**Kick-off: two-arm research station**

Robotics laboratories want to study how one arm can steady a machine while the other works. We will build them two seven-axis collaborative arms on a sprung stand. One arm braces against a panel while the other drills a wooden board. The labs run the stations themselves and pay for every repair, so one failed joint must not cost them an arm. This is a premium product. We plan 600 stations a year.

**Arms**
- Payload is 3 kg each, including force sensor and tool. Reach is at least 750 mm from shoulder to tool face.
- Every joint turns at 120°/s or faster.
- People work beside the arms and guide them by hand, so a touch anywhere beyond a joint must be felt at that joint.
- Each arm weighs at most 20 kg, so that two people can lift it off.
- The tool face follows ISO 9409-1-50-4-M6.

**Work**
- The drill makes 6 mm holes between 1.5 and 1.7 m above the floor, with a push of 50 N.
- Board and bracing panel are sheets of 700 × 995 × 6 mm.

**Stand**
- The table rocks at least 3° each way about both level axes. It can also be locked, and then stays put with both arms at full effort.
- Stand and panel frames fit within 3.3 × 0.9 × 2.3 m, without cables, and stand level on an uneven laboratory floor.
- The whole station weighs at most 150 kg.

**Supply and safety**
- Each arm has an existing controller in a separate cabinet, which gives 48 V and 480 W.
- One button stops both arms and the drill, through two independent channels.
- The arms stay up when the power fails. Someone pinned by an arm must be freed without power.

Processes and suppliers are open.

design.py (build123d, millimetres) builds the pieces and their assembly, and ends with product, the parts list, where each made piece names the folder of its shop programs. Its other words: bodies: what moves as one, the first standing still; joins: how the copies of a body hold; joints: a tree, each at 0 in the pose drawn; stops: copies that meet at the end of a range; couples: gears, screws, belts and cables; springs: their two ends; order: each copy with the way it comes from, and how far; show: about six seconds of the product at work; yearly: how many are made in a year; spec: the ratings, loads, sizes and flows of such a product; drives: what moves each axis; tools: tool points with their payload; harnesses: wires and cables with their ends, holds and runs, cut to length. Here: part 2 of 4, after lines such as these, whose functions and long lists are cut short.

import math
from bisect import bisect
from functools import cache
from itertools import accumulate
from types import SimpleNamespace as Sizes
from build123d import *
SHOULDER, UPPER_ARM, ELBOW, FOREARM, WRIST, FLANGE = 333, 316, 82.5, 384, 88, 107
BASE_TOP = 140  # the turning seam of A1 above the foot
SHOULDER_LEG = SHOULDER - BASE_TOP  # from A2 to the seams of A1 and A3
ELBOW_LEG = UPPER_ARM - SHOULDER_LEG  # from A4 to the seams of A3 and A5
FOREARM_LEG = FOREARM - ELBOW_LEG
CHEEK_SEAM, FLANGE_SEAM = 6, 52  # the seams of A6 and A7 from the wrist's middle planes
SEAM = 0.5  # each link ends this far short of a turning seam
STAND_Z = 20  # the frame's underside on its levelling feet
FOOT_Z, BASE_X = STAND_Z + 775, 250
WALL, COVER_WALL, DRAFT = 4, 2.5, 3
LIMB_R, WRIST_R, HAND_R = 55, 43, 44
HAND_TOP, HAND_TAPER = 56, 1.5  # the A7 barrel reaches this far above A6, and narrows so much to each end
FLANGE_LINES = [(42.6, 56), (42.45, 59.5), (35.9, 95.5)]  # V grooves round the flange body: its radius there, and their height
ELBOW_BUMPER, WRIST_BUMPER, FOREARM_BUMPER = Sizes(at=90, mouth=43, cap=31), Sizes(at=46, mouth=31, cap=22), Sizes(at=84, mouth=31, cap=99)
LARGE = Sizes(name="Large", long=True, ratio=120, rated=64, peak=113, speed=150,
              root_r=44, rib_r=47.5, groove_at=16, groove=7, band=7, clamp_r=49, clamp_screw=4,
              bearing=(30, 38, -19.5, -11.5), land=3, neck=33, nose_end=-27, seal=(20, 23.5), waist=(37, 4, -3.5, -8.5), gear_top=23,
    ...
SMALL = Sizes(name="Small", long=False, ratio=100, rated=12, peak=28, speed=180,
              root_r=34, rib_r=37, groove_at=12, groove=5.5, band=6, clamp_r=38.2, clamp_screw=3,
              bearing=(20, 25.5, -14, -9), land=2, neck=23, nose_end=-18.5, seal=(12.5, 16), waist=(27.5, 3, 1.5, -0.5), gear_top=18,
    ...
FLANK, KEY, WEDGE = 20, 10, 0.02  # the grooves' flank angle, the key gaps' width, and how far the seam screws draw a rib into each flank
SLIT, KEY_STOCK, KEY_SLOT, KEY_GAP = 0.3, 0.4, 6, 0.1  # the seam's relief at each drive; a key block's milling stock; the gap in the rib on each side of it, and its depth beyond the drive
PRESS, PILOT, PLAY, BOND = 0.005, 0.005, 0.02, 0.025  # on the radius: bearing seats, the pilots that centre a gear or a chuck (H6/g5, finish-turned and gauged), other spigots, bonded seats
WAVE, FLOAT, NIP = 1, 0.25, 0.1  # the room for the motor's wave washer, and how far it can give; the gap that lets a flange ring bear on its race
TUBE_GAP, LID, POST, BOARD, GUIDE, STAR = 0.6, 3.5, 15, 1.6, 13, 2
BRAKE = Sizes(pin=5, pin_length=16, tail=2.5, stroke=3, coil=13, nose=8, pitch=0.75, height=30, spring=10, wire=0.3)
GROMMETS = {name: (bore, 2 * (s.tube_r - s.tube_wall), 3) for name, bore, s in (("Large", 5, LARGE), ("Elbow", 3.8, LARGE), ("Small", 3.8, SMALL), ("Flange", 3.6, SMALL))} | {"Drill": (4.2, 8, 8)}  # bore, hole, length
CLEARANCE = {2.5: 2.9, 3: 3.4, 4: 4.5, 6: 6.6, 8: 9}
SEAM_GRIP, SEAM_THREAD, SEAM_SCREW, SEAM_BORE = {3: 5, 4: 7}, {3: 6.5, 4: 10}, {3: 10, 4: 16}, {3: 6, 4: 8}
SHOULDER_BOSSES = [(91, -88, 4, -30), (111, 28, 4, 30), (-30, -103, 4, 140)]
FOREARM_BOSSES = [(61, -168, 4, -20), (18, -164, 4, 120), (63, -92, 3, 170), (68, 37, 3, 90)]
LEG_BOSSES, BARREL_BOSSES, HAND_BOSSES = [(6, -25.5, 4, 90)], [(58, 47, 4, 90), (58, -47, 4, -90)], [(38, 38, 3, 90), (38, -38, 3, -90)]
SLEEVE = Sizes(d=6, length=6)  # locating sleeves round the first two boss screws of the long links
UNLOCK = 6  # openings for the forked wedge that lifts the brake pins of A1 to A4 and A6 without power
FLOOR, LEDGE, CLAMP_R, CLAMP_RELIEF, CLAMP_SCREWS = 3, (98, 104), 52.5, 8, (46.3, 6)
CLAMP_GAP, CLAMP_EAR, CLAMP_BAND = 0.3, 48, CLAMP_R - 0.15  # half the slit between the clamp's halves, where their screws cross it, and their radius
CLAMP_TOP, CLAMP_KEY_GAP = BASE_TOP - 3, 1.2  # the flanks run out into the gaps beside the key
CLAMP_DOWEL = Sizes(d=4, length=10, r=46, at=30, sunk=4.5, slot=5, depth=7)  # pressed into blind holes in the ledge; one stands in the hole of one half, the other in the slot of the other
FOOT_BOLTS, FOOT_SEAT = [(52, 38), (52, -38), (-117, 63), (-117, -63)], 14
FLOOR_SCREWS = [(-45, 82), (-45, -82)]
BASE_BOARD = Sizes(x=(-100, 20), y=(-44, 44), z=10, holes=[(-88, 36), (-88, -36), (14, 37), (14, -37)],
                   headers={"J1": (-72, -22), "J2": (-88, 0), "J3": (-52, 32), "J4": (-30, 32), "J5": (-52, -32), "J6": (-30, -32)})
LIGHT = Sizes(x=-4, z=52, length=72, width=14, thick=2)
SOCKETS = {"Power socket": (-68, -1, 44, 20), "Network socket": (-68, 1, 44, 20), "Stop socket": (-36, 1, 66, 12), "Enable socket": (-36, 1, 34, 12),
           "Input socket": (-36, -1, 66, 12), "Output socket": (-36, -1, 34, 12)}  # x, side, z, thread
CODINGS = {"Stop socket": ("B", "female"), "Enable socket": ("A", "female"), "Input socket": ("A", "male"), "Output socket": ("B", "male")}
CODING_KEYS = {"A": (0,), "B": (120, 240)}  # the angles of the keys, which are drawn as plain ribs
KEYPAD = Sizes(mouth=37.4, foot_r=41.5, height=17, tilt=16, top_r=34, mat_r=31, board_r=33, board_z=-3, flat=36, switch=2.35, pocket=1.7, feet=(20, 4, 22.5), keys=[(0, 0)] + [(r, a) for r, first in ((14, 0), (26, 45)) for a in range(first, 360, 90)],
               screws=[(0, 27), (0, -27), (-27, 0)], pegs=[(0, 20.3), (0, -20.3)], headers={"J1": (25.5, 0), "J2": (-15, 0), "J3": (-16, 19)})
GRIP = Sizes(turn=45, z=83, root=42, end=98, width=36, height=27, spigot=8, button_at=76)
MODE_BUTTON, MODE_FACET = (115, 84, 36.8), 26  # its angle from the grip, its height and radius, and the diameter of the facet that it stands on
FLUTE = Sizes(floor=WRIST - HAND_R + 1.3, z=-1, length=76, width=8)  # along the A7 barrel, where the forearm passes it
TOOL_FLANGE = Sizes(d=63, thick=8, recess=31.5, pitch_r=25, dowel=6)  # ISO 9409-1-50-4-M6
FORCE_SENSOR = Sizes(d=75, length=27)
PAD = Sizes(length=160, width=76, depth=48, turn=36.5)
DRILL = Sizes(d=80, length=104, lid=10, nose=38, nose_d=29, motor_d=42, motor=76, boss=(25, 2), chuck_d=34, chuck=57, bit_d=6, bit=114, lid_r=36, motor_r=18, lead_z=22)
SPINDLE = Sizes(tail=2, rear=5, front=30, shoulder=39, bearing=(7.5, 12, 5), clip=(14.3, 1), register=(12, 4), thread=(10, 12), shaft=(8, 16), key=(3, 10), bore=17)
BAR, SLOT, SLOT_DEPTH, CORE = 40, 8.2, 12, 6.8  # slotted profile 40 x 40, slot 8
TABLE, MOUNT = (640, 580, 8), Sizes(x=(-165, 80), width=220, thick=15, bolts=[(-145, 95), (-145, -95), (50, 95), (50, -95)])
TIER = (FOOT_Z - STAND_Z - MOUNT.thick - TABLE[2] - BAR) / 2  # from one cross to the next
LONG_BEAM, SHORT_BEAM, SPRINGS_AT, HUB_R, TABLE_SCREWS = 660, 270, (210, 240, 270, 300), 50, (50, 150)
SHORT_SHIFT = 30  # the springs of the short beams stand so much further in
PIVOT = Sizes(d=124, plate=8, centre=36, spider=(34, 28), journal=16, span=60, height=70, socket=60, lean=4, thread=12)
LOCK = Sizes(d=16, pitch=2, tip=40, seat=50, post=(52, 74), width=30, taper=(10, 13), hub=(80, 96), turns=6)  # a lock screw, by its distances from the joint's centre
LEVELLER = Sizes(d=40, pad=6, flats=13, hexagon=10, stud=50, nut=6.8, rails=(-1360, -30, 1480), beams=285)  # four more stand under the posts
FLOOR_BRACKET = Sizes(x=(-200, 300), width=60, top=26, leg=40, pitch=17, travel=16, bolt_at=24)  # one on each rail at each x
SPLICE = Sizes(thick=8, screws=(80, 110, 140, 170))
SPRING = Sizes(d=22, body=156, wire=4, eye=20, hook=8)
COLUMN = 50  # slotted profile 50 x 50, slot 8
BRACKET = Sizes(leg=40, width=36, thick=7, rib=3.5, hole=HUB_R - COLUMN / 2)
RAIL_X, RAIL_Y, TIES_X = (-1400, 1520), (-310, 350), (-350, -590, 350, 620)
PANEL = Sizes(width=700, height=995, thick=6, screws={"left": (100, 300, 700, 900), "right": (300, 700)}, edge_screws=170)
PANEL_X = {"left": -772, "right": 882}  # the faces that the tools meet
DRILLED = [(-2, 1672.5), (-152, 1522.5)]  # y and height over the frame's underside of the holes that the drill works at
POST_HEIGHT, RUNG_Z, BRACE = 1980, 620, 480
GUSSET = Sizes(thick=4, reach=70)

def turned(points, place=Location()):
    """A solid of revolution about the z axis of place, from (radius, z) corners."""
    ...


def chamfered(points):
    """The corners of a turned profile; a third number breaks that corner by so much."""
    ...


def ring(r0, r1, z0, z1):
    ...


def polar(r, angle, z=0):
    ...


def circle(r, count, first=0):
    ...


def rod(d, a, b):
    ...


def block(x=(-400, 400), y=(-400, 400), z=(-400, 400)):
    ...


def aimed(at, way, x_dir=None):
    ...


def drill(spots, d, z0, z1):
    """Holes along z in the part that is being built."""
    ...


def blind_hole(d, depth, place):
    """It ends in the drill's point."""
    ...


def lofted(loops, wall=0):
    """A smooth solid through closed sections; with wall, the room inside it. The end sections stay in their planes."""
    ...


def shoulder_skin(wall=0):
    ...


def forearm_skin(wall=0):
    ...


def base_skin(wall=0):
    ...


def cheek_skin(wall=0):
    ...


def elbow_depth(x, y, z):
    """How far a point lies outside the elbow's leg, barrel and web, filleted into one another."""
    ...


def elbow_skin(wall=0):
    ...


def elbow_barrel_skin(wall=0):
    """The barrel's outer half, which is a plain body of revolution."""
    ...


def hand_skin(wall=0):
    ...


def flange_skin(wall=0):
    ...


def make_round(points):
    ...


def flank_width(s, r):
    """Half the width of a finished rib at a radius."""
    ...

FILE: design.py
def seat(s, at, way, limb_r, reach=30):
    """A rib for a drive's groove and two key blocks, with stock where they are milled; the blocks stand at the crowns, not at the seam"""
    tip, knee, lean = s.root_r + 0.3, s.rib_r + 0.5, math.tan(math.radians(DRAFT))
    widths = [(r, flank_width(s, knee) + (r - knee) * 2 * lean) for r in (tip, knee + reach)]
    with BuildPart() as part:
        add(turned([(r, s.groove_at - w) for r, w in widths] + [(r, s.groove_at + w) for r, w in widths[::-1]], Rot(0, 0, 20)))
        with BuildSketch():
            Polygon((0, limb_r - 3), (-limb_r - 1, limb_r + 1), (-limb_r - 1, -limb_r - 1), (0, 3 - limb_r), (limb_r + 1, -limb_r - 1), (limb_r + 1, limb_r + 1), align=None)
        extrude(amount=40, mode=Mode.INTERSECT)
        for side in (1, -1):
            with BuildSketch(Plane((side * (tip + 0.2), 0, s.groove_at), x_dir=(0, 1, 0), z_dir=(side, 0, 0))):
                Rectangle(KEY + 2 * KEY_STOCK, 2 * s.band)
            extrude(amount=limb_r - tip, taper=-DRAFT)
    return part.part.solid().moved(aimed(at, way, (1, 0, 0)))


def flank_cut(s):
    """The round-ended cut that leaves a rib's flank: its radius, its two centres (radius, distance from the rib's middle), and how far beside the key block's middle it ends."""
    ball, (cos, sin, _) = 4 if s.long else 3, polar(1, FLANK)
    return Sizes(r=ball, centres=[(r - ball * sin, flank_width(s, r) + ball * cos) for r in (s.root_r + 0.2, s.rib_r - 0.2)], end=KEY / 2 + ball + 1.2)


def seat_cuts(s, at, way, gap=KEY_GAP):
    """What is milled from a seat: both flanks of the rib, and a gap in the rib on each side of a key block, which sizes the block."""
    cut = flank_cut(s)
    start = math.degrees(math.asin((cut.end - 1.5) / cut.centres[1][0]))
    with BuildSketch(Plane.XZ.rotated((0, 0, start))) as flanks:
        for side in (1, -1):
            a, b = (Vector(r, s.groove_at + side * z) for r, z in cut.centres)
            SlotCenterPoint((a + b) / 2, b, 2 * cut.r)
    with BuildSketch(Plane.YZ) as gaps:
        with Locations([(side * (KEY / 2 - PLAY + KEY_SLOT / 2), s.groove_at) for side in (1, -1)]):
            SlotCenterToCenter(2 * (s.band + 0.4 + gap), KEY_SLOT, rotation=90)
    tools = [Solid.revolve(face, 180 - 2 * start, Axis.Z).rotate(Axis.Z, turn) for face in flanks.sketch.faces() for turn in (0, 180)]
    return [tool.moved(aimed(at, way, X)) for tool in [*extrude(gaps.sketch, s.rib_r + gap, both=True).solids(), *tools]]


def slit_size(s):
    """Half the width and the length of the seam's relief at a seat. The seat's two screws draw across it, so all their force wedges the rib."""
    return s.clamp_r + 11, 2 * s.groove_at + 4


def plunger_top(s):
    return s.lid + BRAKE.height + BRAKE.stroke / 2


def bosses(x, screws, length=50, back=None, stock=0):
    back, lean, rim = back or length, math.tan(math.radians(DRAFT)), 1.7 + stock
    return [turned([(0, -back), (d + rim + back * lean, -back), (d + rim, -1), (d + rim, 1), (d + rim + length * lean, length), (0, length)], aimed((x, y, z), (1, 0, 0))) for y, z, d, _ in screws]


def end_wall(bumper, at, way, reach=200):
    """The wall under a bumper, with the mouth that the bumper snaps into. It thickens away from the seam, for draft."""
    with BuildPart() as part:
        with BuildSketch(Plane.XZ):
            Polygon((0, -3), (70, -3 - 70 * 0.04), (70, 40), (-70, 40), (-70, -3 - 70 * 0.04), align=None)
        extrude(amount=reach, both=True)
        add(turned([(0, -10), (bumper.mouth + 7.5, -10), (bumper.mouth, -2.5), (bumper.mouth, 2), (0, 2)], Rot(0, 0, 20)), mode=Mode.SUBTRACT)
    return part.part.solid().moved(aimed(at, way, (1, 0, 0)))


def beyond(at, way, r, flare=0):
    """What is trimmed off a skin at an end face; with flare, a round scoop that clears the next link."""
    solid = turned([(0, 0), (r, 0), (r + flare, 150), (0, 150)], Rot(0, 0, 20)) if flare else block((-r, r), (-r, r), (0, 150))
    return Sizes(way=way, solid=solid.moved(aimed(at, way, (1, 0, 0))))


def leg_screws(s, z):
    return [(side * s.clamp_r, z + s.groove_at, s.clamp_screw, 90 - 90 * side) for side in (1, -1)]


def barrel_screws(s, y):
    return [(y + s.groove_at, side * s.clamp_r, s.clamp_screw, 90 * side) for side in (1, -1)]


# The seams of each link: the plane's x, the side that the screws' heads lie on, the screws, and those of them that have a sleeve.
SEAMS = {"Shoulder": [(0, 1, leg_screws(LARGE, -SHOULDER_LEG) + barrel_screws(LARGE, 0) + SHOULDER_BOSSES, SHOULDER_BOSSES[:2])],
         "Elbow": [(0, -1, leg_screws(LARGE, -ELBOW_LEG) + LEG_BOSSES, []), (ELBOW, 1, barrel_screws(LARGE, 0) + BARREL_BOSSES, [])],
         "Forearm": [(0, -1, leg_screws(LARGE, -FOREARM_LEG) + barrel_screws(SMALL, -CHEEK_SEAM) + FOREARM_BOSSES, FOREARM_BOSSES[:2])],
         "Wrist": [(0, -1, leg_screws(SMALL, CHEEK_SEAM), []), (WRIST, 1, barrel_screws(SMALL, -FLANGE_SEAM) + HAND_BOSSES, [])],
         "Flange": [(0, -1, leg_screws(SMALL, FLANGE_SEAM), [])]}
TURNED_ROUND = barrel_screws(LARGE, 0)[0]  # at A2 and A4 the link before covers this screw from the front, so its head lies in the other shell
X, Y, Z = Vector(1, 0, 0), Vector(0, 1, 0), Vector(0, 0, 1)
# The seats of each link: the groove's sizes, the middle of the turning seam, and the way into the link.
SEATS = {"Shoulder": [(LARGE, -SHOULDER_LEG * Z, Z), (LARGE, 0 * Y, Y)], "Elbow": [(LARGE, -ELBOW_LEG * Z, Z), (LARGE, ELBOW * X, Y)],
         "Forearm": [(LARGE, -FOREARM_LEG * Z, Z), (SMALL, -CHEEK_SEAM * Y, Y)], "Wrist": [(SMALL, CHEEK_SEAM * Z, Z), (SMALL, WRIST * X - FLANGE_SEAM * Y, Y)],
         "Flange": [(SMALL, FLANGE_SEAM * Z, Z)]}
UNLOCK_HOLES = {"Shoulder shell": [(plunger_top(LARGE), 0)], "Shoulder mate": [(0, plunger_top(LARGE) - SHOULDER_LEG)],
                "Elbow front": [(plunger_top(LARGE), 0)], "Forearm shell": [(plunger_top(SMALL) - CHEEK_SEAM, 0)]}  # y and z, at the brakes of A2, A3, A4 and A6


def largest(shape):
    return max(shape.solids(), key=lambda solid: solid.volume)


def less(shape, *tools):
    for tool in tools:
        shape = largest(shape.cut(tool))
    return shape


@cache
def shoulder_link():
    """Links 1 and 2."""
    room = less(shoulder_skin(WALL), *(seat(*place, LIMB_R) for place in SEATS["Shoulder"]), *bosses(0, SHOULDER_BOSSES))
    return Sizes(skin=shoulder_skin(), room=room, ends=[beyond((SEAM - SHOULDER_LEG) * Z, -Z, 60), beyond(SEAM * Y, -Y, 58)])


@cache
def elbow_link(skin=elbow_skin, stock=0):
    """Links 3 and 4."""
    hub, bumper = ELBOW * X, ELBOW * X + ELBOW_BUMPER.at * Y
    inside = [seat(*SEATS["Elbow"][1], LIMB_R, 8), end_wall(ELBOW_BUMPER, bumper, Y), *bosses(ELBOW, BARREL_BOSSES, 34, stock=stock)]
    ends = [beyond(hub + SEAM * Y, -Y, LIMB_R + 2, 12), beyond(bumper, Y, 110)]
    if skin is elbow_skin:
        scoop = turned([(49.5, -WALL - SEAM), (LIMB_R + 6, -WALL - SEAM), (LIMB_R + 11, 60), (0, 60), (0, 3), (49.5, 3)], aimed(hub, -Y, (1, 0, 0)))
        inside += [scoop, seat(*SEATS["Elbow"][0], LIMB_R), *bosses(0, LEG_BOSSES, 22, 40, stock)]
        ends.append(beyond((SEAM - ELBOW_LEG) * Z, -Z, 60))
    return Sizes(skin=skin(), room=less(skin(WALL), *inside), ends=ends)


@cache
def forearm_link():
    room = less(forearm_skin(WALL), seat(*SEATS["Forearm"][0], LIMB_R), seat(*SEATS["Forearm"][1], WRIST_R), end_wall(FOREARM_BUMPER, FOREARM_BUMPER.at * Y, Y), *bosses(0, FOREARM_BOSSES))
    return Sizes(skin=forearm_skin(), room=room, ends=[beyond((SEAM - FOREARM_LEG) * Z, -Z, 60), beyond((SEAM - CHEEK_SEAM) * Y, -Y, 48), beyond(FOREARM_BUMPER.at * Y, Y, 150)])


@cache
def wrist_link():
    """Link 6: the cheek on A6 and the barrel round A7."""
    hub = WRIST * X
    floor = turned(ring(37.5, 120, -5, CHEEK_SEAM + SEAM + WALL)) & block(x=(3, 200))
    cheek = less(cheek_skin(WALL), floor, seat(*SEATS["Wrist"][0], WRIST_R), end_wall(WRIST_BUMPER, WRIST_BUMPER.at * Z, Z))
    lip = turned([(KEYPAD.mouth, 10), (KEYPAD.mouth, -2.5), (44, -9.5), (44, 10)], aimed(hub + HAND_TOP * Y, Y, (1, 0, 1)))
    flat = block(x=(WRIST + KEYPAD.flat, 200), y=(HAND_TOP - 2.3, HAND_TOP + 10))  # keeps the keypad from turning
    hand = less(hand_skin(WALL), seat(*SEATS["Wrist"][1], HAND_R), lip, flat, *bosses(WRIST, HAND_BOSSES, 28))
    skin = less(cheek_skin(), block(z=(-10, CHEEK_SEAM + SEAM)) & block(x=(3, 200))).fuse(hand_skin())
    return Sizes(skin=largest(skin), room=largest(cheek.fuse(hand)),
                 ends=[beyond((CHEEK_SEAM + SEAM) * Z, -Z, WRIST_R + 0.5), beyond(WRIST_BUMPER.at * Z, Z, 80), beyond(hub + (SEAM - FLANGE_SEAM) * Y, -Y, 46), beyond(hub + HAND_TOP * Y, Y, 46)])


def grip_body(rows, wall=0):
    """An oval bar along x through rows (x, how much narrower than the grip's root)."""
    return Solid.make_loft([Wire([Edge.make_ellipse(GRIP.width / 2 - less_by - wall, GRIP.height / 2 - less_by - wall, Plane((x, 0, GRIP.z), x_dir=(0, 1, 0), z_dir=(1, 0, 0)))]) for x, less_by in rows], ruled=True)


@cache
def flange_link():
    """Link 7, with the stub that carries the grip and the floor that the tool flange is screwed to."""
    face = FLANGE - TOOL_FLANGE.thick
    stub = grip_body([(26, -0.9), (GRIP.root, 0)]).fuse(grip_body([(GRIP.root, 0), (GRIP.root + GRIP.spigot, 0.4)], COVER_WALL + 0.1))
    room = less(flange_skin(3.5), seat(*SEATS["Flange"][0], WRIST_R), turned([(19, face - 6), (45, face - 8), (45, face + 10), (19, face + 10)], Rot(0, 0, 20)))
    lines = [turned([(r - 0.5, z), (r + 1, z - 1.5), (r + 1, z + 1.5)], Rot(0, 0, 130)) for r, z in FLANGE_LINES]
    return Sizes(skin=largest(less(flange_skin(), *lines).fuse(stub)), room=room, ends=[beyond((FLANGE_SEAM + SEAM) * Z, -Z, 48), beyond(face * Z, Z, 48)])


# Each shell: its link, its seams, and the x from which and to which it reaches.
SHELLS = {"Shoulder shell": (shoulder_link, "Shoulder", -200, 0), "Shoulder mate": (shoulder_link, "Shoulder", 0, 200),
          "Elbow back": (elbow_link, "Elbow", -200, 0), "Elbow shell": (elbow_link, "Elbow", 0, ELBOW), "Elbow front": (lambda: elbow_link(elbow_barrel_skin), "Elbow", ELBOW, 200),
          "Forearm mate": (forearm_link, "Forearm", -200, 0), "Forearm shell": (forearm_link, "Forearm", 0, 200),
          "Wrist back": (wrist_link, "Wrist", -200, 0), "Wrist shell": (wrist_link, "Wrist", 0, WRIST), "Wrist front": (wrist_link, "Wrist", WRIST, 200),
          "Flange mate": (flange_link, "Flange", -200, 0), "Flange shell": (flange_link, "Flange", 0, 200)}
FLANGE_SCREWS = circle(TOOL_FLANGE.pitch_r, 4, 22.5)
MODE_PLACE = aimed(polar(MODE_BUTTON[2], *MODE_BUTTON[:2]), polar(1, MODE_BUTTON[0], 0.16))


NOTCH = 14


def head_side(heads, screw):
    return -heads if screw == TURNED_ROUND else heads


def notch_ends(x, y, z, angle):
    u, v, _ = polar(NOTCH, angle)
    return (x, y + u, z + v), (x, y, z)


def screw_notch(x, heads, y, z, d, angle):
    """The notch that a seam screw's head lies in. It opens to the side, where a round well would leave a feather edge"""
    mouth, seat_at = notch_ends(x + heads * SEAM_GRIP[d], y, z, angle)
    with BuildPart() as part:
        with BuildSketch(Plane(seat_at, x_dir=Vector(mouth) - seat_at, z_dir=heads * X)):
            SlotCenterPoint((NOTCH / 2, 0), (0, 0), SEAM_BORE[d])
        extrude(amount=45)
    return part.part


def make_shell(name):
    link, seams, low, high = SHELLS[name]
    link = link()
    notches = [screw_notch(x, side, *screw) for x, heads, screws, _ in SEAMS[seams] for screw in screws for side in [head_side(heads, screw)] if x == (low if side > 0 else high)]
    milled = [tool for s, at, way in SEATS[seams] if at.X in (low, high) for tool in seat_cuts(s, at, way)]
    for x, heads, *_ in SEAMS[seams]:
        for s, at, way in SEATS[seams]:
            if at.X == x == (low if heads > 0 else high):
                half, length = slit_size(s)
                milled.append(block((-SLIT, SLIT), (-half, half), (-5, length)).moved(aimed(at, way, X)))
    with BuildPart() as part:
        add(link.skin)
        add(block(x=(low, high)), mode=Mode.INTERSECT)
        add(link.room, mode=Mode.SUBTRACT)
        for trim in [end.solid for end in link.ends] + notches + milled:
            add(trim, mode=Mode.SUBTRACT)
        holes = [rod(UNLOCK, (low, y, z), (high, y, z)) for y, z in UNLOCK_HOLES.get(name, ())]
        for x, heads, screws, sleeves in SEAMS[seams]:
            side = 1 if x == low else -1
            for y, z, d, angle in screws if x in (low, high) else ():
                mouth = [(SLEEVE.d / 2, -1), (SLEEVE.d / 2, SLEEVE.length / 2 + 0.2)] if (y, z, d, angle) in sleeves else []
                start = mouth[-1][1] if mouth else -1
                bore = ([(CLEARANCE[d] / 2, start), (CLEARANCE[d] / 2, SEAM_GRIP[d] + 1)] if side == head_side(heads, (y, z, d, angle)) else [(d / 2, start), (d / 2, SEAM_THREAD[d])])
                holes.append(turned([(0, -1), *mouth, *bore, (0, bore[-1][1])], aimed((x, y, z), side * X)))
        if seams == "Flange":
            face = FLANGE - TOOL_FLANGE.thick
            holes += [rod(4, (x, y, face), (x, y, face - 8)) for x, y in FLANGE_SCREWS]
            button = turned([(0, -7), (4, -7), (4, 0), (MODE_FACET / 2, 0), (MODE_FACET / 2, 10), (0, 10)], MODE_PLACE)
            holes.append(rod(12, (25, 0, GRIP.z), (60, 0, GRIP.z)) if low == 0 else button)
        add(holes, mode=Mode.SUBTRACT)
        if name == "Wrist shell":
            with BuildSketch(Plane((FLUTE.floor, 0, FLUTE.z), x_dir=Y, z_dir=-X)):
                SlotOverall(FLUTE.length, FLUTE.width)
            extrude(amount=5, mode=Mode.SUBTRACT)
    return part.part


def locating_sleeve_profile():
    r, half = SLEEVE.d / 2 - PLAY, SLEEVE.length / 2
    return chamfered([(2.1, -half), (r, -half, 0.3), (r, half, 0.3), (2.1, half)])


# ================================================================ bumpers and caps
@cache
def elbow_crown(wall=0):
    """The whole end of the elbow's barrel, in level sections."""
    loops = []
    for y in (84, 88, 92, 96, 99.5, 102.5, 105, 107, 108.6, 109.8, 110.6):
        loops.append([])
        for c, s in circle(1, 32, 10):
            low, high = 0, 100
            while high - low > 0.002:
                r = (low + high) / 2
                low, high = (r, high) if elbow_depth(ELBOW + r * c, y - wall, r * s) < -wall else (low, r)
            loops[-1].append(Vector(r * c, -r * s, y - wall - ELBOW_BUMPER.at))
    return lofted(loops)


def wrist_crown(wall=0):
    return cheek_skin(wall).moved(Pos(0, 0, -WRIST_BUMPER.at))


def forearm_crown(wall=0):
    return forearm_skin(wall).moved(aimed(FOREARM_BUMPER.at * Y, Y, X).inverse())


BUMPERS = {"Elbow": (elbow_crown, ELBOW_BUMPER, 17), "Wrist": (wrist_crown, WRIST_BUMPER, 6.8), "Forearm": (forearm_crown, FOREARM_BUMPER, 12)}  # and the height of the cap's seat
BARB, SOFT_BARB, LAND = 0.45, 0.8, 1.1  # barbs of caps and of bumpers; rims end in a land this high


def snap_ring(r, top, catch, barb=BARB, thick=2):
    """A spigot of radius r that hangs from top."""
    draft = 0.016 * (top - catch)
    root = [(r - 0.05 + draft, top), (r - 0.05, catch + 2.6)] if top > catch + 3 else [(r - 0.05, top)]
    return [*root, (r - 0.05, catch), (r + barb, catch - barb - 0.05), (r - 0.5, catch - 2.3), (r - thick + 0.3, catch - 2.3), (r - thick + 0.2 - draft, top)]


def landed(crown, z):
    """A crown above a level, without the feather edge."""
    outline = (crown & block(z=(z + LAND, 40))).faces().filter_by(Plane.XY).sort_by(Axis.Z)[0]
    rim = Face(Wire([Edge.make_spline(outline.outer_wire().positions([k / 72 for k in range(72)]), periodic=True)]))
    return largest(crown & Solid.extrude(rim.moved(Pos(0, 0, -LAND)), 40 * Z))


@cache
def bumper_form(name):
    """A bumper's outside, and the room under it. Its top is a flat seat for the cap."""
    crown, b, seat_z = BUMPERS[name]
    over = rod(2 * b.cap + 0.4, seat_z * Z, 40 * Z) if name != "Forearm" else block(z=(seat_z, 40))
    return less(landed(crown(), 0) if name == "Wrist" else crown() & block(z=(0, 40)), over), largest(crown(COVER_WALL) & block(z=(-1, seat_z - 2)))


def cap_hole(name):
    b = BUMPERS[name][1]
    return min(b.cap, b.mouth - 3) - 5


def bumper_spigot(name):
    return turned(snap_ring(BUMPERS[name][1].mouth, 30, -2.5, SOFT_BARB), Rot(0, 0, 20))


def make_bumper(name):
    (outside, room), spigot = bumper_form(name), bumper_spigot(name)
    with BuildPart() as part:
        add(outside)
        add(room.cut(spigot), mode=Mode.SUBTRACT)
        add(spigot & block(z=(-10, 0)))
        drill([(0, 0)], 2 * cap_hole(name), 0, 30)
    return part.part


def make_cap(name):
    crown, b, seat_z = BUMPERS[name]
    with BuildPart() as part:
        if name == "Forearm":
            add(landed(crown(), seat_z))
            r = cap_hole(name) + 0.1  # tight in the soft bumper, with a bead under its wall
            spigot = turned([(r + 1, 30), (r, seat_z), (r, seat_z - 2), (r + 0.24, seat_z - 2.5), (r - 0.6, seat_z - 4), (r - 1.7, seat_z - 4), (r - 2.1, 30)])
            add(crown(COVER_WALL).cut(spigot), mode=Mode.SUBTRACT)
            add(spigot & block(z=(0, seat_z)))
        else:
            with BuildSketch(Plane.XZ):
                with BuildLine():
                    TangentArc((0, seat_z + 4.2), (b.cap, seat_z + 2.4), tangent=(1, 0))
                    Polyline((b.cap, seat_z + 2.4), (b.cap + 0.1, seat_z), (cap_hole(name) - 3, seat_z), (0, seat_z + 1.5), (0, seat_z + 4.2))
                make_face()
            revolve(axis=Axis.Z)
            add(turned(snap_ring(cap_hole(name), seat_z, seat_z - 2)))
    return part.part


# ================================================================ keypad, grip and tool flange
KEY_PLANE = Plane(Pos(0, 0, KEYPAD.height) * Rot(0, KEYPAD.tilt, 0))
KEY_SPOTS = [polar(*key)[:2] for key in KEYPAD.keys]
COLLAR = [(KEYPAD.mouth + WEDGE + out, z) for out, z in ((0, 0), (0, -2.5), (0.9, -3.6), (0.8, -4.4))]  # the wrist's shells close round it


def keypad_body(wall=0):
    foot = Wire.make_circle(KEYPAD.mouth - 1.2 if wall else KEYPAD.foot_r)
    return Solid.make_loft([foot, Wire.make_circle(KEYPAD.foot_r - 2.5 - 1.6 * wall, Plane(Pos(0, 0, 0.55 * KEYPAD.height - wall / 2) * Rot(0, 0.55 * KEYPAD.tilt, 0))),
                            Wire.make_circle(KEYPAD.top_r - wall / 3, KEY_PLANE.offset(-wall))])


def make_keypad_housing():
    k = KEYPAD
    posts = [turned([(0, k.board_z + BOARD), (3, k.board_z + BOARD), (3.5, 28), (0, 28)], Pos(x, y)) for x, y in k.screws]
    bore, gap = k.mouth - 1.1, math.sqrt(k.mouth ** 2 - (k.flat - 0.3) ** 2)
    collar = turned([(bore, 0), *COLLAR, (bore + 0.1, COLLAR[-1][1])], Rot(0, 0, 5)) - block((0, 50), (-gap, gap))
    with BuildPart() as part:
        add(keypad_body())
        add(keypad_body(COVER_WALL).cut(*posts), mode=Mode.SUBTRACT)
        add([collar, *(post & block(z=(-10, 0)) for post in posts)])
        add([turned([(0, 2), (2.1, 2), (1.8, 30), (0, 30)], Pos(x, y)) for x, y in KEY_SPOTS], mode=Mode.SUBTRACT)
        drill(k.pegs, 3, 2, 30)
        add([turned([(0, k.board_z), (1.2, k.board_z), (1.05, k.board_z + 10.5), (0, k.board_z + 10.5)], Pos(x, y)) for x, y in k.screws], mode=Mode.SUBTRACT)
    return part.part


def make_key_mat():
    """One silicone mat: a middle key, a four-way ring and four outer keys, each thinned to a web over its push rod. Two barbed pegs are pulled through the housing."""
    k = KEYPAD
    under = k.height - COVER_WALL - 0.6
    with BuildPart() as part:
        add([turned([(0, under - 3.5), (1.1, under - 3.5), (2, under - 0.6), (1.5, under), (1.5, 30), (0, 30)], Pos(x, y)) for x, y in k.pegs])
        split(bisect_by=KEY_PLANE.offset(0.5), keep=Keep.BOTTOM)
        add(turned([(0, 0), (k.mat_r, 0), (k.mat_r - 1.5, 2.5), (21.5, 2.5), (20.5, 1.2), (19.5, 2.8), (8, 2.2), (7, 1.2), (6, 3), (0, 3)], KEY_PLANE.location))
        add([Solid.make_box(12, 4, 4, Plane((20.5, 0, 1.4), x_dir=(1, 0, 0), z_dir=(0, -1, 1))).moved(KEY_PLANE.location * Rot(0, 0, turn)) for turn in range(0, 360, 90)], mode=Mode.SUBTRACT)
        for x, y in KEY_SPOTS:
            r = 3.6 if math.hypot(x, y) > 20 else 4.5
            add(turned([(0, 0), (r, 0), (r - 0.6, k.pocket), (0, k.pocket)], KEY_PLANE.location * Pos(x / math.cos(math.radians(k.tilt)), y)), mode=Mode.SUBTRACT)
    return part.part


def make_key_rods():
    """Nine push rods, joined by arms that give. Four feet on the board hold them 0.3 clear of the switches."""
    k = KEYPAD
    foot = k.board_z + BOARD + k.switch
    with BuildPart() as part:
        add([turned([(0, foot), (1.7, foot), (1.4, 30), (0, 30)], Pos(x, y)) for x, y in KEY_SPOTS])
        split(bisect_by=KEY_PLANE.offset(k.pocket), keep=Keep.BOTTOM)
        with BuildSketch(Plane.XY.offset(foot)):
            for r, angle in k.keys[1:]:
                with PolarLocations(r / 2, 1, angle):
                    Rectangle(r, 2)
            with PolarLocations(k.feet[0] / 2, *k.feet[1:]):
                Rectangle(k.feet[0] + 2.4, 2.2)
        extrude(amount=1.1)
        add([turned([(0, foot - k.switch), (0.9, foot - k.switch), (1, foot), (0, foot)], Pos(x, y)) for x, y in circle(*k.feet)])
    return part.part


def make_keypad_board():
    with BuildPart() as part:
        Cylinder(KEYPAD.board_r, BOARD, align=(Align.CENTER, Align.CENTER, Align.MIN))
        drill(KEYPAD.screws, 3.2, 0, BOARD)
    return part.part


GRIP_ROWS = [(GRIP.root, 0), (GRIP.end - 4, 2), (GRIP.end - 1.2, 3), (GRIP.end, 5.5)]
GRIP_ROOM = [(GRIP.root, 0), (GRIP.end - COVER_WALL, 2.1)]


def make_grip():
    with BuildPart() as part:
        add(grip_body(GRIP_ROWS))
        add(grip_body(GRIP_ROOM, COVER_WALL), mode=Mode.SUBTRACT)
        add(rod(8, (GRIP.end - 5, 0, GRIP.z), (GRIP.end + 1, 0, GRIP.z)), mode=Mode.SUBTRACT)
        add(rod(8, (GRIP.button_at, -30, GRIP.z), (GRIP.button_at, 30, GRIP.z)), mode=Mode.SUBTRACT)
    return part.part


def tool_flange_profile(f=TOOL_FLANGE):
    return chamfered([(0, -f.thick - 2), (18.9, -f.thick - 2, 0.5), (18.9, -f.thick), (f.d / 2, -f.thick), (f.d / 2, 0, 0.5), (f.recess / 2, 0, 0.5), (f.recess / 2, -6), (0, -6)])


def make_tool_flange(f=TOOL_FLANGE):
    with BuildPart() as part:
        add(turned(tool_flange_profile()))
        drill(circle(f.pitch_r, 4, 45), 6, 0, -f.thick)
        drill([(f.pitch_r, 0)], f.dowel, 0, -f.thick)
        drill(FLANGE_SCREWS, CLEARANCE[4], 0, -f.thick)
        drill(FLANGE_SCREWS, 8, 0, -4.5)
    return part.part


# ================================================================ base
BASE_SEAT = (LARGE, BASE_TOP * Z, -Z)
BASE_DOWELS = [polar(CLAMP_DOWEL.r, angle)[:2] for angle in (CLAMP_DOWEL.at, 180 - CLAMP_DOWEL.at)]
CLAMP_SLOT = polar(CLAMP_DOWEL.r, -CLAMP_DOWEL.at, LEDGE[1])


@cache
def socket_place(name):
    x, side, z, _ = SOCKETS[name]
    point, normal = min(base_skin().find_intersection_points(Axis((x, 200 * side, z), (0, -side, 0))), key=lambda hit: -hit[0].Y * side)
    return aimed(point, normal * math.copysign(1, normal.Y * side), normal.cross(Z))


def light_prism(side, play=0):
    with BuildPart() as part:
        with BuildSketch(Plane((LIGHT.x, 0, LIGHT.z), x_dir=(0, 0, 1), z_dir=(0, side, 0))):
            SlotOverall(LIGHT.length - 2 * play, LIGHT.width - 2 * play)
        extrude(amount=120)
    return part.part


@cache
def base_room():
    """The room under the ledge that carries the first drive."""
    columns = [turned([(0, -5), (r, -5), (r + 4, 110), (0, 110)], Pos(x, y)) for places, r in ((FOOT_BOLTS, 11), (FLOOR_SCREWS, 6)) for x, y in places]
    return less(base_skin(WALL), block(z=(LEDGE[0], 200)), *columns)


def make_base_housing():
    with BuildPart() as part:
        add(base_skin() & block(z=(FLOOR, BASE_TOP - SEAM)))
        add(base_room(), mode=Mode.SUBTRACT)
        add(turned([(0, LEDGE[0] - 1), (42, LEDGE[0] - 1), (42, LEDGE[1]), (CLAMP_R, LEDGE[1]), (CLAMP_R, BASE_TOP), (0, BASE_TOP)]), mode=Mode.SUBTRACT)
        drill(circle(*CLAMP_SCREWS), CLEARANCE[4], LEDGE[0] - 1, LEDGE[1])
        add([blind_hole(CLAMP_DOWEL.d, CLAMP_DOWEL.sunk, Pos(x, y, LEDGE[1])) for x, y in BASE_DOWELS], mode=Mode.SUBTRACT)
        add([turned([(0, 0), (4.5, 0), (4.5, FOOT_SEAT), (8, FOOT_SEAT), (8, BASE_TOP), (0, BASE_TOP)], Pos(x, y)) for x, y in FOOT_BOLTS], mode=Mode.SUBTRACT)
        drill(FLOOR_SCREWS, 4, 0, FLOOR + 8)
        add(rod(UNLOCK, 40 * X, 80 * X).moved(Pos(0, 0, BASE_TOP - plunger_top(LARGE))), mode=Mode.SUBTRACT)
        add([light_prism(1), light_prism(-1)] + [rod(SOCKETS[name][3], 3 * Z, -9 * Z).moved(socket_place(name)) for name in SOCKETS], mode=Mode.SUBTRACT)
    return part.part


def make_light_window(side):
    with BuildPart() as part:
        add(base_skin() & light_prism(side, 0.08))
        add(base_skin(LIGHT.thick), mode=Mode.SUBTRACT)
    return part.part


def base_floor_outline():
    with BuildSketch() as sketch:
        add((base_skin() & block(z=(FLOOR, 50))).faces().sort_by(Axis.Z)[0].moved(Pos(0, 0, -FLOOR)))
        for places, d in ((FOOT_BOLTS, 9), (FLOOR_SCREWS, 4.5), (BASE_BOARD.holes, 4.2)):
            with Locations(places):
                Circle(d / 2, mode=Mode.SUBTRACT)
    return sketch.sketch


def make_base_floor():
    with BuildPart() as part:
        extrude(base_floor_outline(), amount=FLOOR, dir=(0, 0, 1))
        add([turned([(0, 0), (4.5, 0), (0, 4.5)], Pos(x, y)) for x, y in FLOOR_SCREWS], mode=Mode.SUBTRACT)
    return part.part


def base_clamp_blank(stock=0):
    """stock: what the casting has on its band, foot and slit."""
    foot, top, fit, relief = LEDGE[1] - stock, CLAMP_TOP, CLAMP_BAND + stock, LEDGE[1] + CLAMP_RELIEF
    with BuildPart() as part:
        add(turned([(39, foot), (CLAMP_R - 0.8, foot), (CLAMP_R - 0.8, relief), (fit, relief), (fit, top), (48.2, top), (48.2, LEDGE[1] + 6.5), (39, LEDGE[1] + 6.5)], Rot(0, 0, 180)))
        add(seat(*BASE_SEAT, LIMB_R) & rod(100, 0 * Z, 200 * Z))
        add(block(x=(CLAMP_GAP - stock, 100)), mode=Mode.INTERSECT)
    return part.part


def make_base_clamp(p=CLAMP_DOWEL):
    """Two screws across the slit draw two of these into the first drive's groove. Rib and key are milled as in the links, and the dowels clock A1 within 0.015 degrees."""
    z, milled = BASE_TOP - LARGE.groove_at, seat_cuts(*BASE_SEAT, CLAMP_KEY_GAP)
    with BuildPart() as part:
        add(base_clamp_blank())
        for tool in milled:
            add(tool, mode=Mode.SUBTRACT)
        drill(BASE_DOWELS[:1], p.d + PLAY, LEDGE[1], LEDGE[1] + p.depth)
        with BuildSketch(Plane(CLAMP_SLOT, x_dir=X, z_dir=Z)):
            SlotOverall(p.slot, p.d + PLAY)
        extrude(amount=p.depth, mode=Mode.SUBTRACT)
        drill([spot for spot in circle(*CLAMP_SCREWS) if spot[0] > 0], 4, LEDGE[1], LEDGE[1] + 8)
        add(screw_notch(0, 1, CLAMP_EAR, z, 3, 0), mode=Mode.SUBTRACT)
        add([rod(CLEARANCE[3], (0, CLAMP_EAR, z), (SEAM_GRIP[3], CLAMP_EAR, z)), rod(3, (0, -CLAMP_EAR, z), (SEAM_THREAD[3], -CLAMP_EAR, z))], mode=Mode.SUBTRACT)
    return part.part


def make_base_board():
    with BuildPart() as part:
        add(block(BASE_BOARD.x, BASE_BOARD.y, (0, BOARD)))
        drill(BASE_BOARD.holes, 3.2, 0, BOARD)
    return part.part


def make_socket(d, flange, height=5, depth=8):
    return make_round([(0, -depth), (d / 2, -depth), (d / 2, 0), (flange / 2, 0), (flange / 2, 2, 0.5), (d / 2 + 0.5, 2), (d / 2 + 0.5, height), (d / 2 - 1.5, height), (d / 2 - 1.5, 1), (0, 1)])


def coding_keys(coding, play=0):
    return [block((3.6 - play, 5), (-0.6 - play, 0.6 + play), (1, 5)).rotate(Axis.Z, angle) for angle in CODING_KEYS[coding]]


def make_coded_socket(coding, gender):
    """Bought; M12 to IEC 61076-2-101."""
    with BuildPart() as part:
        add(make_socket(12, 17))
        add(coding_keys(coding))
        if gender == "male":
            add([rod(1, (x, y, 1), (x, y, 4.5)) for x, y in circle(2.5, 4, 45)])
        else:
            drill(circle(2.5, 4, 45), 1, 1, -4)
    return part.part


def make_button(d, shank=8):
    return make_round([(0, -6), (shank / 2, -6), (shank / 2, 0), (d / 2, 0), (d / 2, 1.2), (d / 2 - 1, 1.2), (d / 2 - 1.3, 2.6, 0.6), (0, 3)])


def make_locating_sleeve():
    return make_round(locating_sleeve_profile())


def make_power_plug():
    return make_round([(0, 1), (8.5, 1), (8.5, 5), (11.5, 5, 0.8), (11.5, 19, 0.8), (9.5, 19), (9.5, 34), (6.5, 42), (0, 42)])


def make_stop_plug():
    with BuildPart() as part:
        add(turned(chamfered([(0, 1), (4.5, 1), (4.5, 5), (7.5, 5, 0.6), (7.5, 16, 0.6), (6.5, 16), (6.5, 32), (4, 42), (0, 42)])))
        add(coding_keys(CODINGS["Stop socket"][0], 0.1), mode=Mode.SUBTRACT)
    return part.part


# ================================================================ tools
TOOL_SCREWS, PAD_SCREWS = circle(TOOL_FLANGE.pitch_r, 4), circle(TOOL_FLANGE.pitch_r, 4, -PAD.turn)


def make_force_sensor(f=FORCE_SENSOR):
    """Bought; ISO 9409-1-50-4-M6 on both faces."""
    r, pilot = f.d / 2, TOOL_FLANGE.recess / 2
    with BuildPart() as part:
        add(turned(chamfered([(0, -3), (pilot - PLAY, -3, 0.5), (pilot - PLAY, 0), (r, 0, 1), (r, 17), (r - 2, 17), (r - 2, 19), (r, 19), (r, f.length, 1), (0, f.length)])))
        add(rod(10, (0, r - 2, 9), (0, r + 8, 9)))
        drill(circle(TOOL_FLANGE.pitch_r, 4, 45), CLEARANCE[6], 0, 10)
        drill(circle(TOOL_FLANGE.pitch_r, 4, 45), 11, 9, f.length)
        drill(TOOL_SCREWS, 6, f.length, f.length - 8)
    return part.part


def pad_block(wall=0):
    with BuildPart() as part:
        with BuildSketch(Plane.XY.offset(PAD.depth)):
            RectangleRounded(PAD.length - 2 * wall, PAD.width - 2 * wall, 8 - wall)
        extrude(amount=wall - PAD.depth, taper=4)
    return part.part


def pad_pockets():
    with BuildPart() as part:
        add(pad_block(3))
        with BuildSketch(Plane.XZ):
            for x in (-56, -36, 36, 56):
                Polygon((x - 1.5, 0), (x + 1.5, 0), (x + 0.8, PAD.depth + 1), (x - 0.8, PAD.depth + 1), align=None)
        extrude(amount=PAD.width, both=True, mode=Mode.SUBTRACT)
    return part.part

def make_brace_pad():
    """A ribbed tray whose rim and ribs press on the panel."""
    with BuildPart() as part:
        add(pad_block())
        add(pad_pockets(), mode=Mode.SUBTRACT)
        drill(PAD_SCREWS, CLEARANCE[6], 0, 4)
    return part.part


def drill_housing_profile(d=DRILL):
    top = d.length - d.lid
    return chamfered([(0, 0), (d.d / 2, 0, 2), (d.d / 2, top, 0.5), (d.lid_r - 4, top, 0.5), (d.lid_r - 4, 6), (0, 6)])


def make_drill_housing(d=DRILL):
    with BuildPart() as part:
        add(turned(drill_housing_profile()))
        drill(TOOL_SCREWS, CLEARANCE[6], 0, 6)
        drill(circle(d.lid_r, 4, 45), 3, d.length - d.lid, d.length - d.lid - 8)
        add(rod(GROMMETS["Drill"][1], (0, 25, d.lead_z), (0, 45, d.lead_z)), mode=Mode.SUBTRACT)
    return part.part


def drill_lid_profile(d=DRILL, s=SPINDLE):
    """Its nose holds both spindle bearings. The front one takes the thrust on a shoulder; the rear one slides, and a wave washer takes the play out of both."""
    (_, seat, width), pilot = s.bearing, d.boss[0] / 2
    stop, floor = s.rear + width + FLOAT, s.rear + width + WAVE
    return chamfered([(pilot, -2, 0.3), (d.lid_r - 4 - PLAY, -2, 0.5), (d.lid_r - 4 - PLAY, 0), (d.d / 2, 0, 0.5), (d.d / 2, 4, 0.5), (d.lid_r - 4, 4), (d.lid_r - 10, d.lid),
                      (d.nose_d / 2, d.lid), (d.nose_d / 2, d.nose, 0.5), (seat - PRESS, d.nose, 0.5), (seat - PRESS, s.front), (seat - 1.2, s.front), (seat - 1.2, s.front - 1), (seat - 2.6, s.front - 1),
                      (seat - 2.6, floor), (seat - 0.8, floor), (seat - 0.8, stop), (seat + PRESS, stop), (seat + PRESS, 1.5), (pilot, 1)])


def make_drill_lid(d=DRILL):
    with BuildPart() as part:
        add(turned(drill_lid_profile()))
        drill(circle(d.lid_r, 4, 45) + circle(d.motor_r, 4), CLEARANCE[3], -2, d.lid)
        drill(circle(d.motor_r, 4), 6, 5, d.lid)
    return part.part


def make_drill_motor(d=DRILL):
    boss, high = d.boss[0] / 2 - PLAY, d.boss[1]
    with BuildPart() as part:
        add(turned(chamfered([(0, -d.motor), (d.motor_d / 2, -d.motor, 1), (d.motor_d / 2, 0), (boss, 0), (boss, high, 0.3), (4.05, high), (4.05, -20), (6.05, -20), (6.05, -30), (0, -30)])))
        drill(circle(d.motor_r, 4), 3, 0, -7)
    return part.part


def make_drill_motor_shaft(s=SPINDLE):
    """Bought with the motor, with a feather key to DIN 6885."""
    r, end, (width, length) = s.shaft[0] / 2, s.shaft[1], s.key
    with BuildPart() as part:
        add(turned(chamfered([(0, -29.95), (6, -29.95), (6, -20.05), (r, -20.05), (r, end, 0.5), (0, end)])))
        with BuildSketch(Plane((0, 0, end - 1 - length / 2), x_dir=Z, z_dir=X)):
            SlotOverall(length, width)
        extrude(amount=r + 1.2)
    return part.part


def drill_spindle_profile(stock=0, s=SPINDLE):
    """stock: what the lathe leaves on both journals and the chuck's register for grinding."""
    (r, _, width), (groove, clip), thread_r, neck = s.bearing, s.clip, s.thread[0] / 2, s.shoulder + s.register[1]
    journal, register, collar, end = r + PRESS + stock, s.register[0] / 2 - PILOT + stock, s.front + width, neck + s.thread[1]
    return chamfered([(0, s.tail), (journal, s.tail, 0.4 + stock), (journal, s.rear - clip - 0.1), (groove / 2, s.rear - clip - 0.1), (groove / 2, s.rear), (journal, s.rear), (journal, collar),
                      (r + 1.4, collar), (r + 1.4, collar + 0.5), (r + 4, collar + 0.5), (r + 4, s.shoulder, 0.3), (register, s.shoulder), (register, neck, 0.3 + stock),
                      (thread_r - 0.7, neck), (thread_r - 0.7, neck + 2), (thread_r, neck + 2), (thread_r, end, 0.7), (0, end)])


SPINDLE_BORE, SPINDLE_KEYWAY = SPINDLE.shaft[0] + 0.2, Sizes(width=SPINDLE.key[0] + 0.1, reach=SPINDLE.shaft[0] / 2 + 1.5, length=12)


def make_drill_spindle(s=SPINDLE, k=SPINDLE_KEYWAY):
    """The motor's shaft has play in its tail and gives it torque only. A push of 27 N across the bit's tip puts 220 N on the front bearing, which bears 1250."""
    r, floor = SPINDLE_BORE / 2, s.tail + s.bore
    with BuildPart() as part:
        add(turned(drill_spindle_profile()))
        add(turned([(0, s.tail), (r + 0.4, s.tail), (r, s.tail + 0.4), (r, floor), (0, floor + 0.6 * r)]), mode=Mode.SUBTRACT)
        add(block((0, k.reach), (-k.width / 2, k.width / 2), (s.tail, s.tail + k.length)), mode=Mode.SUBTRACT)
    return part.part


def make_circlip(s=SPINDLE):
    """Bought; drawn without its eyes"""
    with BuildPart() as part:
        add(turned(ring(s.clip[0] / 2, s.bearing[0] + 1.4, -s.clip[1], 0)))
        add(block((0, 20), (-1, 1)), mode=Mode.SUBTRACT)
    return part.part


def make_chuck(d=DRILL, s=SPINDLE):
    """Bought; its three jaws are drawn as a bore, closed on the bit"""
    r, (register, deep), floor = d.chuck_d / 2, s.register, s.register[1] + s.thread[1] + 2
    return make_round([(register / 2, 0, 0.4), (r, 0, 1), (r, d.chuck - 20), (r - 5, d.chuck - 6), (6, d.chuck - 6), (4.5, d.chuck), (d.bit_d / 2, d.chuck),
                       (d.bit_d / 2, d.chuck - 30), (0, d.chuck - 30), (0, floor), (s.thread[0] / 2, floor), (s.thread[0] / 2, deep), (register / 2, deep)])


def make_drill_bit(d=DRILL):
    """Bought; drawn without flutes"""
    return make_round([(0, -30), (d.bit_d / 2, -30), (d.bit_d / 2, d.bit - 2), (0, d.bit)])


# ================================================================ stand
def bar_outline(size):
    """The slotted profile's section."""
    h = size / 2
    slot = [(h, SLOT / 2), (h - 4.3, SLOT / 2), (h - 4.3, 10), (h - 7, 10), (h - SLOT_DEPTH, 5)]
    side = [(h, 1.5 - h)] + [(x, -y) for x, y in slot] + slot[::-1] + [(h, h - 1.5)]
    return [(round(x * c - y * s, 3), round(x * s + y * c, 3)) for c, s in circle(1, 4) for x, y in side]


def across(z, way, kind):
    return Sizes(z=z, way=Vector(way), kind=kind)


# Each bar lies along z from 0: its length, its cross holes and how deep its ends are tapped M8. A hole's way is the side that it is entered from.
RAIL_MIDDLE, TIE = sum(RAIL_Y) / 2, RAIL_Y[1] - RAIL_Y[0] - BAR
POST_X = {side: x + math.copysign(PANEL.thick + BAR / 2, x) for side, x in PANEL_X.items()}
PANEL_Z = POST_HEIGHT - PANEL.height
BRACE_LENGTH = BRACE * math.sqrt(2)
BEAM_HOLES, FLOOR_HOLES = [(HUB_R, "M6 through"), (TABLE_SCREWS[1], "M6 sunk")], [(HUB_R, "M6 through")] + [(r, "M6") for r in SPLICE.screws]
END_THREAD, RAIL_FEET, RAIL_Z = 20, (*LEVELLER.rails, *POST_X.values()), STAND_Z + BAR / 2
BARS = {"Rail": (RAIL_X[1] - RAIL_X[0], [across(x - RAIL_X[0], Y, "M8 through") for x in (0, *TIES_X, *(x + math.copysign(BAR, x) for x in POST_X.values()))]
                 + [across(x + math.copysign(BAR / 2 + BRACE, x) - RAIL_X[0], Y, "M6") for x in POST_X.values()]
                 + [across(x - RAIL_X[0], X, "M8") for x in RAIL_FEET], 0),
        "Tie": (TIE, [across(-RAIL_Y[0] - BAR / 2, X, "M8 through")], END_THREAD),
        "Post": (POST_HEIGHT, [across(RUNG_Z - BAR, Y, "M8 through"), across(BRACE, Y, "M6")], 0),
        "Brace": (BRACE_LENGTH, [across(z, Y, "M6") for z in (GUSSET.reach, BRACE_LENGTH - GUSSET.reach)], 0),
        "Long beam": (LONG_BEAM, [across(LONG_BEAM / 2 + side * r, X, kind) for side in (1, -1) for r, kind in BEAM_HOLES + [(r, "M6") for r in SPRINGS_AT]], 0),
        "Short beam": (SHORT_BEAM, [across(r - BAR / 2, X, kind) for r, kind in BEAM_HOLES + [(r - SHORT_SHIFT, "M6") for r in SPRINGS_AT]], 0),
        "Floor tie": (TIE, [across(side * r - RAIL_Y[0] - BAR / 2, X, kind) for side in (1, -1) for r, kind in FLOOR_HOLES + [(r - SHORT_SHIFT, "M6") for r in SPRINGS_AT]], 16.5),
        "Floor beam": ((LONG_BEAM - BAR) / 2, [across(r - BAR / 2, X, kind) for r, kind in FLOOR_HOLES + [(r, "M6") for r in SPRINGS_AT] + [(LEVELLER.beams, "M8")]], END_THREAD),
        "Column": (TIER - BAR - PIVOT.height, [], 0)}
SUNK, TAPPED = {"M6 sunk": (6, 11)}, {"M6": 6, "M8": 8}


def bar_size(name):
    return COLUMN if name == "Column" else BAR


def make_bar(name):
    length, holes, tapped = BARS[name]
    over = BAR if name == "Brace" else 0
    with BuildPart() as part:
        with BuildSketch(Plane.XY.offset(-over)):
            Polygon(*bar_outline(bar_size(name)), align=None)
            Circle(CORE / 2, mode=Mode.SUBTRACT)
            with GridLocations(bar_size(name) - 10, bar_size(name) - 10, 2, 2):
                Rectangle(6, 6, mode=Mode.SUBTRACT)
        extrude(amount=length + 2 * over)
        if over:
            split(bisect_by=Plane((0, 0, 0), z_dir=(1, 0, 1)))
            split(bisect_by=Plane((0, 0, length), z_dir=(1, 0, -1)))
        if tapped:
            drill([(0, 0)], 8, 0, tapped)
            drill([(0, 0)], 8, length, length - tapped)
        for hole in holes:
            mouth = hole.z * Z + hole.way * BAR / 2
            add(rod(TAPPED.get(hole.kind, CLEARANCE[int(hole.kind[1])]), mouth, mouth - hole.way * BAR), mode=Mode.SUBTRACT)
            if hole.kind in SUNK:
                add(rod(SUNK[hole.kind][1], mouth, mouth - hole.way * SLOT_DEPTH), mode=Mode.SUBTRACT)
    return part.part


def make_plate(width, length, thick, holes, corner=3, centre=(0, 0)):
    with BuildPart() as part:
        with BuildSketch():
            with Locations(centre):
                RectangleRounded(width, length, corner)
        extrude(amount=thick)
        for places, d in holes:
            drill(places, d, 0, thick)
    return part.part


TILT_SCREWS = [(8, -22), (8, 22)]
TIE_EDGE = TABLE[1] / 2 - 15
CABLE_TIES = {"left power": (-145, -TIE_EDGE), "left tool": (-60, -TIE_EDGE), "left stop": (-175, -TIE_EDGE),
              "right power": (145, -TIE_EDGE), "right tool": (45, -TIE_EDGE), "right stop": (95, -TIE_EDGE)}  # each passes through two holes
TABLE_HOLES = [([(x + side * 7.5, y) for x, y in CABLE_TIES.values() for side in (1, -1)], 9),
               ([spot for r in TABLE_SCREWS for spot in circle(r, 4)], 6), ([(side * (BASE_X + x), y) for side in (1, -1) for x, y in MOUNT.bolts], 9), (TILT_SCREWS, 4)]
MOUNT_HOLES = [(FOOT_BOLTS + MOUNT.bolts, 8)]
POST_SCREWS = {side: [(way * (TIE + BAR) / 2, z - PANEL.height / 2) for way in (1, -1) for z in heights] for side, heights in PANEL.screws.items()}
EDGE_SCREWS = [(way * PANEL.edge_screws, up * (PANEL.height - BAR) / 2) for way in (1, -1) for up in (1, -1)]  # into the ties behind the work board
GUSSET_SPAN = math.dist((-BAR / 2, 0), polar(GUSSET.reach, 45)[:2])
GUSSET_HOLES = [([(0, 0), (GUSSET_SPAN, 0)], 6.6)]


def make_table():
    return make_plate(*TABLE, TABLE_HOLES)


def make_mounting_plate():
    return make_plate(MOUNT.x[1] - MOUNT.x[0], MOUNT.width, MOUNT.thick, MOUNT_HOLES, centre=(sum(MOUNT.x) / 2, 0))


def make_panel():
    return make_plate(PANEL.width, PANEL.height, PANEL.thick, [(POST_SCREWS["left"], CLEARANCE[6])])


def make_work_board():
    drilled = [(RAIL_MIDDLE - y, z - BAR - PANEL_Z - PANEL.height / 2) for y, z in DRILLED]
    return make_plate(PANEL.width, PANEL.height, PANEL.thick, [(POST_SCREWS["right"] + EDGE_SCREWS, CLEARANCE[6]), (drilled, DRILL.bit_d + 1)])


def make_gusset():
    return make_plate(round(GUSSET_SPAN) + 28, 28, GUSSET.thick, GUSSET_HOLES, 10, (GUSSET_SPAN / 2, 0))


def make_floor_splice(p=SPLICE):
    """Ties the lowest cross together from below. The springs bend each Floor beam with 265 N m, which pulls 6.6 kN here; five M6 hold 8.7."""
    with BuildPart() as part:
        with BuildSketch():
            for turn in (0, 90):
                RectangleRounded(2 * p.screws[-1] + BAR, BAR, 3, rotation=turn)
        extrude(amount=p.thick)
        drill([spot for r in (HUB_R, *p.screws) for spot in circle(r, 4)], CLEARANCE[6], 0, p.thick)
    return part.part


def make_levelling_foot(f=LEVELLER):
    with BuildPart() as part:
        add(turned([(0, 0), (f.d / 2, 0), (f.d / 2, f.pad / 2), (f.flats - 4, f.pad), (4, f.pad), (4, f.stud), (0, f.stud)]))
        with BuildSketch():
            RegularPolygon(f.flats / 2, 6, major_radius=False)
        extrude(amount=f.hexagon)
    return part.part


def make_nut(f=LEVELLER):
    """ISO 4032."""
    with BuildPart() as part:
        with BuildSketch():
            RegularPolygon(f.flats / 2, 6, major_radius=False)
            Circle(4, mode=Mode.SUBTRACT)
        extrude(amount=f.nut)
    return part.part


def lock_taper(z, k=LOCK):
    """A corner of the lock screw's taper."""
    return (k.taper[0] + (k.taper[1] - k.taper[0]) * (z - k.tip) / (k.seat - k.tip)) / 2, z


def make_pivot_lock(k=LOCK):
    """Bought with the joint. Its taper seats in the other yoke, 45 from the axis that it locks: 400 N m shear it with 67 MPa."""
    with BuildPart() as part:
        add(turned(chamfered([(0, k.tip), lock_taper(k.tip), lock_taper(k.seat), (k.d / 2, k.post[0]), (k.d / 2, k.hub[0]), (11, k.hub[0], 1), (11, k.hub[1], 1), (0, k.hub[1])])))
        add(rod(12, (0, 0, k.hub[1] - 8), (22, 0, k.hub[1] + 26)))
    return part.part


def pivot_fork(depth, p=PIVOT, k=LOCK):
    """Two cheeks round journals along x, one of them with the seat for the other yoke's lock screw, and the post for its own. The spider stops on the roof-shaped floor between the cheeks."""
    (width, high), lean, cheek = p.spider, math.radians(p.lean), 13
    ridge = -high / 2 / math.cos(lean)
    with BuildPart() as part:
        with BuildSketch(Plane.YZ.offset(-k.seat)):
            Circle(cheek)
            Rectangle(2 * cheek, depth, align=(Align.CENTER, Align.MAX))
        extrude(amount=k.seat + p.span / 2)
        add(rod(p.journal, -p.span / 2 * X, p.span / 2 * X), mode=Mode.SUBTRACT)
        add(turned([(0, k.tip - 2), lock_taper(k.tip - 2), lock_taper(k.seat), (0, k.seat)], aimed(0 * X, -X)), mode=Mode.SUBTRACT)
        add(block(x=(-width / 2 - 0.05, width / 2 + 0.05)), mode=Mode.SUBTRACT)
        with BuildSketch(Plane.YZ):
            Polygon((-cheek, -depth), (cheek, -depth), (cheek, ridge - cheek * math.tan(lean)), (0, ridge), (-cheek, ridge - cheek * math.tan(lean)), align=None)
        extrude(amount=width / 2 + 1, both=True)
        with BuildSketch(Plane.XZ.offset(-k.post[1])):
            Circle(k.width / 2)
            Rectangle(k.width, depth, align=(Align.CENTER, Align.MAX))
            Circle(k.d / 2, mode=Mode.SUBTRACT)
        extrude(amount=k.post[1] - k.post[0])
    return part.part


def make_pivot_foot(p=PIVOT):
    """The fixed yoke of a bought cardan joint."""
    fork = pivot_fork(p.centre - p.plate)
    with BuildPart() as part:
        add(turned(chamfered([(0, 0), (p.d / 2, 0), (p.d / 2, p.plate, 1), (0, p.plate)])))
        add(block((-LOCK.width / 2, LOCK.width / 2), (0, LOCK.post[1]), (0, p.plate + 6)))
        add(fork.moved(Pos(0, 0, p.centre)))
        drill(circle(HUB_R, 4), 6, 0, p.thread)
    return part.part


def make_pivot_spider(p=PIVOT):
    with BuildPart() as part:
        with Locations((0, 0, p.centre)):
            Box(p.spider[0], *p.spider)
        add([rod(p.journal - 2 * PLAY, p.centre * Z - (p.span / 2 - 0.5) * way, p.centre * Z + (p.span / 2 - 0.5) * way) for way in (X, Y)])
    return part.part


def socket_screws(p=PIVOT):
    """Four screws draw the column into one corner of its socket: their places on the column's faces."""
    return [aimed(COLUMN / 2 * way + (p.height + z) * Z, way, Z) for way in (X, -Y) for z in (12, p.socket - 12)]


def make_pivot_socket(p=PIVOT):
    """The moving yoke, with a square socket for the column."""
    fork, half, wall = pivot_fork(p.height - p.plate - p.centre), COLUMN / 2, COLUMN / 2 + BRACKET.thick
    with BuildPart() as part:
        with BuildSketch(Plane.XY.offset(p.height - p.plate)):
            RectangleRounded(2 * wall, 2 * wall, 6)
        extrude(amount=p.plate + p.socket)
        arms = (p.height - p.plate, p.height + 12)
        add([block((-LOCK.post[1], 0), (-LOCK.width / 2, LOCK.width / 2), arms), block((-13, 13), (0, LOCK.seat), arms)])
        add(fork.moved(Pos(0, 0, p.centre) * Rot(0, 0, -90) * Rot(180, 0, 0)))
        add(block((-half - 0.3, half), (-half, half + 0.3), (p.height, 200)), mode=Mode.SUBTRACT)
        add([rod(CLEARANCE[6], -1 * Z, 10 * Z).moved(place) for place in socket_screws()], mode=Mode.SUBTRACT)
    return part.part


def make_bracket(b=BRACKET):
    """Bought; its legs lie along x and z, with a rib on each side."""
    with BuildPart() as part:
        with BuildSketch(Plane.XZ):
            Polygon((0, 0), (b.leg, 0), (b.leg, b.thick), (b.thick, b.leg), (0, b.leg), align=None)
        extrude(amount=b.width / 2, both=True)
        add(block((b.thick, b.leg), (b.rib - b.width / 2, b.width / 2 - b.rib), (b.thick, b.leg)), mode=Mode.SUBTRACT)
        add([rod(CLEARANCE[6], b.hole * along, b.hole * along + b.thick * way) for along, way in ((X, Z), (Z, X))], mode=Mode.SUBTRACT)
    return part.part


def make_floor_bracket(b=FLOOR_BRACKET):
    """Bought. Its back lies on z = 0 and y points up; the slots let it down onto an uneven floor. The floor's own bolt is left out"""
    half, floor, thick = b.width / 2, -RAIL_Z, BRACKET.thick
    with BuildPart() as part:
        add(block((-half, half), (floor, b.top), (0, thick)))
        add(block((-half, half), (floor, floor + thick), (0, b.leg)))
        add(rod(CLEARANCE[8], (0, floor, b.bolt_at), (0, floor + thick, b.bolt_at)), mode=Mode.SUBTRACT)
        with BuildSketch():
            with Locations([(side * b.pitch, b.travel / 2) for side in (1, -1)]):
                SlotOverall(b.travel + CLEARANCE[6], CLEARANCE[6], rotation=90)
        extrude(amount=thick, mode=Mode.SUBTRACT)
    return part.part


def make_hammer_nut():
    """Bought, for slot 8. The slot runs along x under z = 0; the nut drops in and turns a quarter, until the corners of its neck meet the lips."""
    half = SLOT / 2 - 0.1
    with BuildPart() as part:
        with BuildSketch(Plane.YZ):
            Polygon((-8.5, -4.3), (-8.5, -7), (-4.5, -10), (4.5, -10), (8.5, -7), (8.5, -4.3), align=None)
        extrude(amount=half, both=True)
        with BuildSketch(Plane.XY.offset(-4.3)):
            Circle(half)
            with Locations((half / 2, -half / 2), (-half / 2, half / 2)):
                Rectangle(half, half)
        extrude(amount=3)
        drill([(0, 0)], 6, 0, -10)
    return part.part


def make_case(r):
    """A bought unit in its case; its back lies on z = 0, with the inlets in front and the outlets on top."""
    with BuildPart() as part:
        add(make_plate(2 * r.ears + 20, r.height, BRACKET.thick, [([(side * r.ears, 0) for side in (1, -1)], CLEARANCE[6])]))
        add(make_plate(r.length, r.height - 1, r.depth, []))
        add([rod(16, (x, 0, r.depth - 15), (x, r.height / 2 + 3, r.depth - 15)) for x in r.sockets.values()])
        add([rod(16, (x, 0, 10), (x, 0, r.depth + 3)) for x in r.inlets.values()])
    return part.part


def hook(radius, wire, z):
    return Solid.make_torus(radius, wire / 2, Plane((0, 0, z), x_dir=(0.3, 0, -1), z_dir=(0, 1, 0)), major_angle=280)


def make_eye_bolt():
    with BuildPart() as part:
        add(turned([(0, -18), (3, -18), (3, 0), (8, 0), (8, 3), (3, 5), (3, SPRING.eye - 6), (0, SPRING.eye - 6)]))
        add(rod(18, (-2, 0, SPRING.eye), (2, 0, SPRING.eye)))
        add(rod(10, (-3, 0, SPRING.eye), (3, 0, SPRING.eye)), mode=Mode.SUBTRACT)
    return part.part


SPRING_REACH = (TIER - BAR) / 2 - SPRING.eye - 5 + SPRING.wire / 2 + 0.4  # from its middle to the wire of a hook, where this lies in the eye
